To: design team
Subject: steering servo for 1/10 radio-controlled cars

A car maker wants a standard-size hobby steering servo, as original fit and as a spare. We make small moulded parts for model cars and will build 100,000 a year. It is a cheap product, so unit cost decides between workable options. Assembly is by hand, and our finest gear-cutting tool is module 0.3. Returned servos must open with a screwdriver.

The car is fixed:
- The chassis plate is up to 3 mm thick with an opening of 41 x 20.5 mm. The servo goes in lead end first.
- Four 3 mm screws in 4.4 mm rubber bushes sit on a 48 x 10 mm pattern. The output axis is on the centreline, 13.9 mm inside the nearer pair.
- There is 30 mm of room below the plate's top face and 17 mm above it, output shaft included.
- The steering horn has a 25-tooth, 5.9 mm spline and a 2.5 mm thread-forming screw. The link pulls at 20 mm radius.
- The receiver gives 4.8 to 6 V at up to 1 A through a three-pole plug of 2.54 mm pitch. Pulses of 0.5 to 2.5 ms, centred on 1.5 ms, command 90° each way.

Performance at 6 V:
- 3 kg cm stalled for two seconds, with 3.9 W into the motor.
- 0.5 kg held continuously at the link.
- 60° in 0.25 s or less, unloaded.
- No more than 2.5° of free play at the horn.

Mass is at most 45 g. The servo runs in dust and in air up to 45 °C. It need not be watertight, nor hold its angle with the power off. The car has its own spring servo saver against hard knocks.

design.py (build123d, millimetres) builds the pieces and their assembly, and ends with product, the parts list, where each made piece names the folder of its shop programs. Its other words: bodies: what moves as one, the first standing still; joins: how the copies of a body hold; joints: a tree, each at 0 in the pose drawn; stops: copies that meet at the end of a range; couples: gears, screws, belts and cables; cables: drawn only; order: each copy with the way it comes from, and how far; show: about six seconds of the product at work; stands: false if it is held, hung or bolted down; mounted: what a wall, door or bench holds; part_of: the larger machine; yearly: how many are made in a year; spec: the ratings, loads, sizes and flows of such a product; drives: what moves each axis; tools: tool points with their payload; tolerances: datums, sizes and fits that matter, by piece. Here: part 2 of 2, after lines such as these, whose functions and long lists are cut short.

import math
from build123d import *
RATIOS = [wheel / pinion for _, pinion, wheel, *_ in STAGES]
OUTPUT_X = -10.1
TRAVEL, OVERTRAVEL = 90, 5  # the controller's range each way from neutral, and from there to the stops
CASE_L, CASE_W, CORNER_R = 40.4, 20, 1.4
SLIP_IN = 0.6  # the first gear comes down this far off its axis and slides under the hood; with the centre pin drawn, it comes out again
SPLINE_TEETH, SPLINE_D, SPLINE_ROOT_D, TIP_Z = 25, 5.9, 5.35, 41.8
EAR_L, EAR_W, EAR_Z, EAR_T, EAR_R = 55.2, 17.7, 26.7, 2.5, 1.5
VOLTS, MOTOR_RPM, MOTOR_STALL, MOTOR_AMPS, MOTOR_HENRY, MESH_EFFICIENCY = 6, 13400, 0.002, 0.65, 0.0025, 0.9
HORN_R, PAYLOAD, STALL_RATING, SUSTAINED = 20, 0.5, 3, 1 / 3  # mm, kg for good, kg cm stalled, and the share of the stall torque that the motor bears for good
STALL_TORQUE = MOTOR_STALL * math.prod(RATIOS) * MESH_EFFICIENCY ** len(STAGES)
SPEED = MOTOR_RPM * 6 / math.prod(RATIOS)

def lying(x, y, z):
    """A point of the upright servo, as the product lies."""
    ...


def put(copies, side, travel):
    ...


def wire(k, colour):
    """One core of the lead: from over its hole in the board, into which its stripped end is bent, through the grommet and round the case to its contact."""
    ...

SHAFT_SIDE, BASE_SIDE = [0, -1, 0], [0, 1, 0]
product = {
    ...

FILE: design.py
    "stops": [{"joint": "output", "at": side * (TRAVEL + OVERTRAVEL), "between": ["Output gear-1", "Top cover-1"]} for side in (-1, 1)],
    "couples": [
        {"follows": "third gear", "drive": "output", "ratio": -RATIOS[3], "between": ["Third gear-1", "Output gear-1"]},
        {"follows": "second gear", "drive": "third gear", "ratio": -RATIOS[2], "between": ["Second gear-1", "Third gear-1"]},
        {"follows": "first gear", "drive": "second gear", "ratio": -RATIOS[1], "between": ["First gear-1", "Second gear-1"]},
        {"follows": "rotor", "drive": "first gear", "ratio": -RATIOS[0], "between": ["Motor pinion-1", "First gear-1"]},
    ],
    "drives": [{"joint": "output", "by": ["Motor-1", "Motor rotor-1"], "rated": round(STALL_TORQUE * SUSTAINED, 2), "peak": round(STALL_TORQUE, 2), "speed": round(SPEED), "brake": False}],
    # The tool point is where the steering link meets the horn, which belongs to the car and isn't drawn
    "tools": [{"on": "Output gear-1", "at": lying(OUTPUT_X - HORN_R, 0, TIP_Z), "payload_kg": PAYLOAD}],
    # Rail V+: 4.8 to 6 V from the receiver, good for 1 A; red and black cores (26 AWG) to J1; feeds the H-bridge Q1 to Q4 (4 A) and regulator U2
    # Rail 3.3 V: from U2, 5 mA; feeds controller U1 and the potentiometer
    # Motor: driven by the H-bridge, which U1 cuts back to a third of the torque after 2 s of stall; tags soldered into the board at M1
    # Potentiometer: legs soldered into the board at RV1, wiper to U1's converter
    # Command: pulses on the white core to U1, 1.5 ms at neutral and 90 degrees to the ms; without pulses U1 lets the motor go. There is no brake or stop button
    # U1 is programmed on the board; at its first start it learns where both stops are, and from then on keeps OVERTRAVEL away from them
    "cables": [wire(1, "black"), wire(0, "red"), wire(-1, "white")],
    "order": [
        {"put": ["Middle case-1"]},
        put(["Outer pin-1"], SHAFT_SIDE, 10),
        put(["Potentiometer-1", "Potentiometer shaft-1"], BASE_SIDE, 32),
        {"group": "motor", "steps": [{"put": ["Motor-1", "Motor brush cap-1", "Motor rotor-1"]}, put(["Motor pinion-1"], SHAFT_SIDE, 5)]},
        put(["@motor"], BASE_SIDE, 25),
        put(["Motor screw-1", "Motor screw-2"], SHAFT_SIDE, 15),
        # The lead ties board and grommet together; tags and legs are soldered from below once the board lies on its ribs
        {"group": "wired board", "steps": [{"put": ["Control board-1"]}, put(["Grommet-1"], [-1, 0, 0], 8)]},
        put(["@wired board"], BASE_SIDE, 8),
        {"put": ["First gear-1"], "path": [[-SLIP_IN, 0, 0], [0, -15, 0]]},
        put(["Centre pin-1"], SHAFT_SIDE, 15),
        put(["Second gear-1"], SHAFT_SIDE, 12),
        put(["Output gear-1"], SHAFT_SIDE, 12),
        put(["Third gear-1"], SHAFT_SIDE, 16),  # teeth, pins and post are then greased, and the grease isn't drawn
        {"group": "cover", "steps": [{"put": ["Top cover-1"]}, put(["Output bush-1"], BASE_SIDE, 15)]},
        put(["@cover"], SHAFT_SIDE, 20),
        put(["Bottom cover-1"], BASE_SIDE, 8),
        put([f"Case screw-{k + 1}" for k in range(4)], BASE_SIDE, 32),
        put(["Label-1"], SHAFT_SIDE, 8),
        # The plug comes crimped to the lead, which is threaded through the grommet and soldered before the board goes in
        put(["Plug-1", "Plug contact-1", "Plug contact-2", "Plug contact-3"], [0, 0, 1], 25),
    ],
    "show": [
        {"move": {"output": 45}, "seconds": 0.8},
        {"move": {"output": -45}, "seconds": 1.1},
        {"move": {"output": 0}, "seconds": 0.7},
        {"move": {"output": 85}, "seconds": 1},
        {"move": {"output": -85}, "seconds": 1.5},
        {"move": {"output": 0}, "seconds": 1},
    ],
    "part_of": "1/10 radio-controlled car",
    "stands": False,
    "mounted": ["Top cover-1"],  # by four screws through its ears
    "spec": {
        "size": [EAR_L, None, CASE_W],
        "grams": 40,
        "volts": VOLTS,
        "watts": round(VOLTS * MOTOR_AMPS, 1),
        "work": [
            # The payload, with what the motor gives for good
            {"drive": "rotor", "by": "motor", "out": "output", "travel": 2 * TRAVEL, "newtons": round(PAYLOAD * 9.81 * HORN_R), "rated": round(MOTOR_STALL * SUSTAINED * 1000, 2)},
            # The stall rating at 6 V, with what the motor gives for two seconds
            {"drive": "rotor", "by": "motor", "out": "output", "travel": 2 * TRAVEL, "newtons": round(STALL_RATING * 98.1), "rated": MOTOR_STALL * 1000},
        ],
        "loads": [{"joint": "output", "newton_metres": round(STALL_TORQUE, 2)}],
    },
}
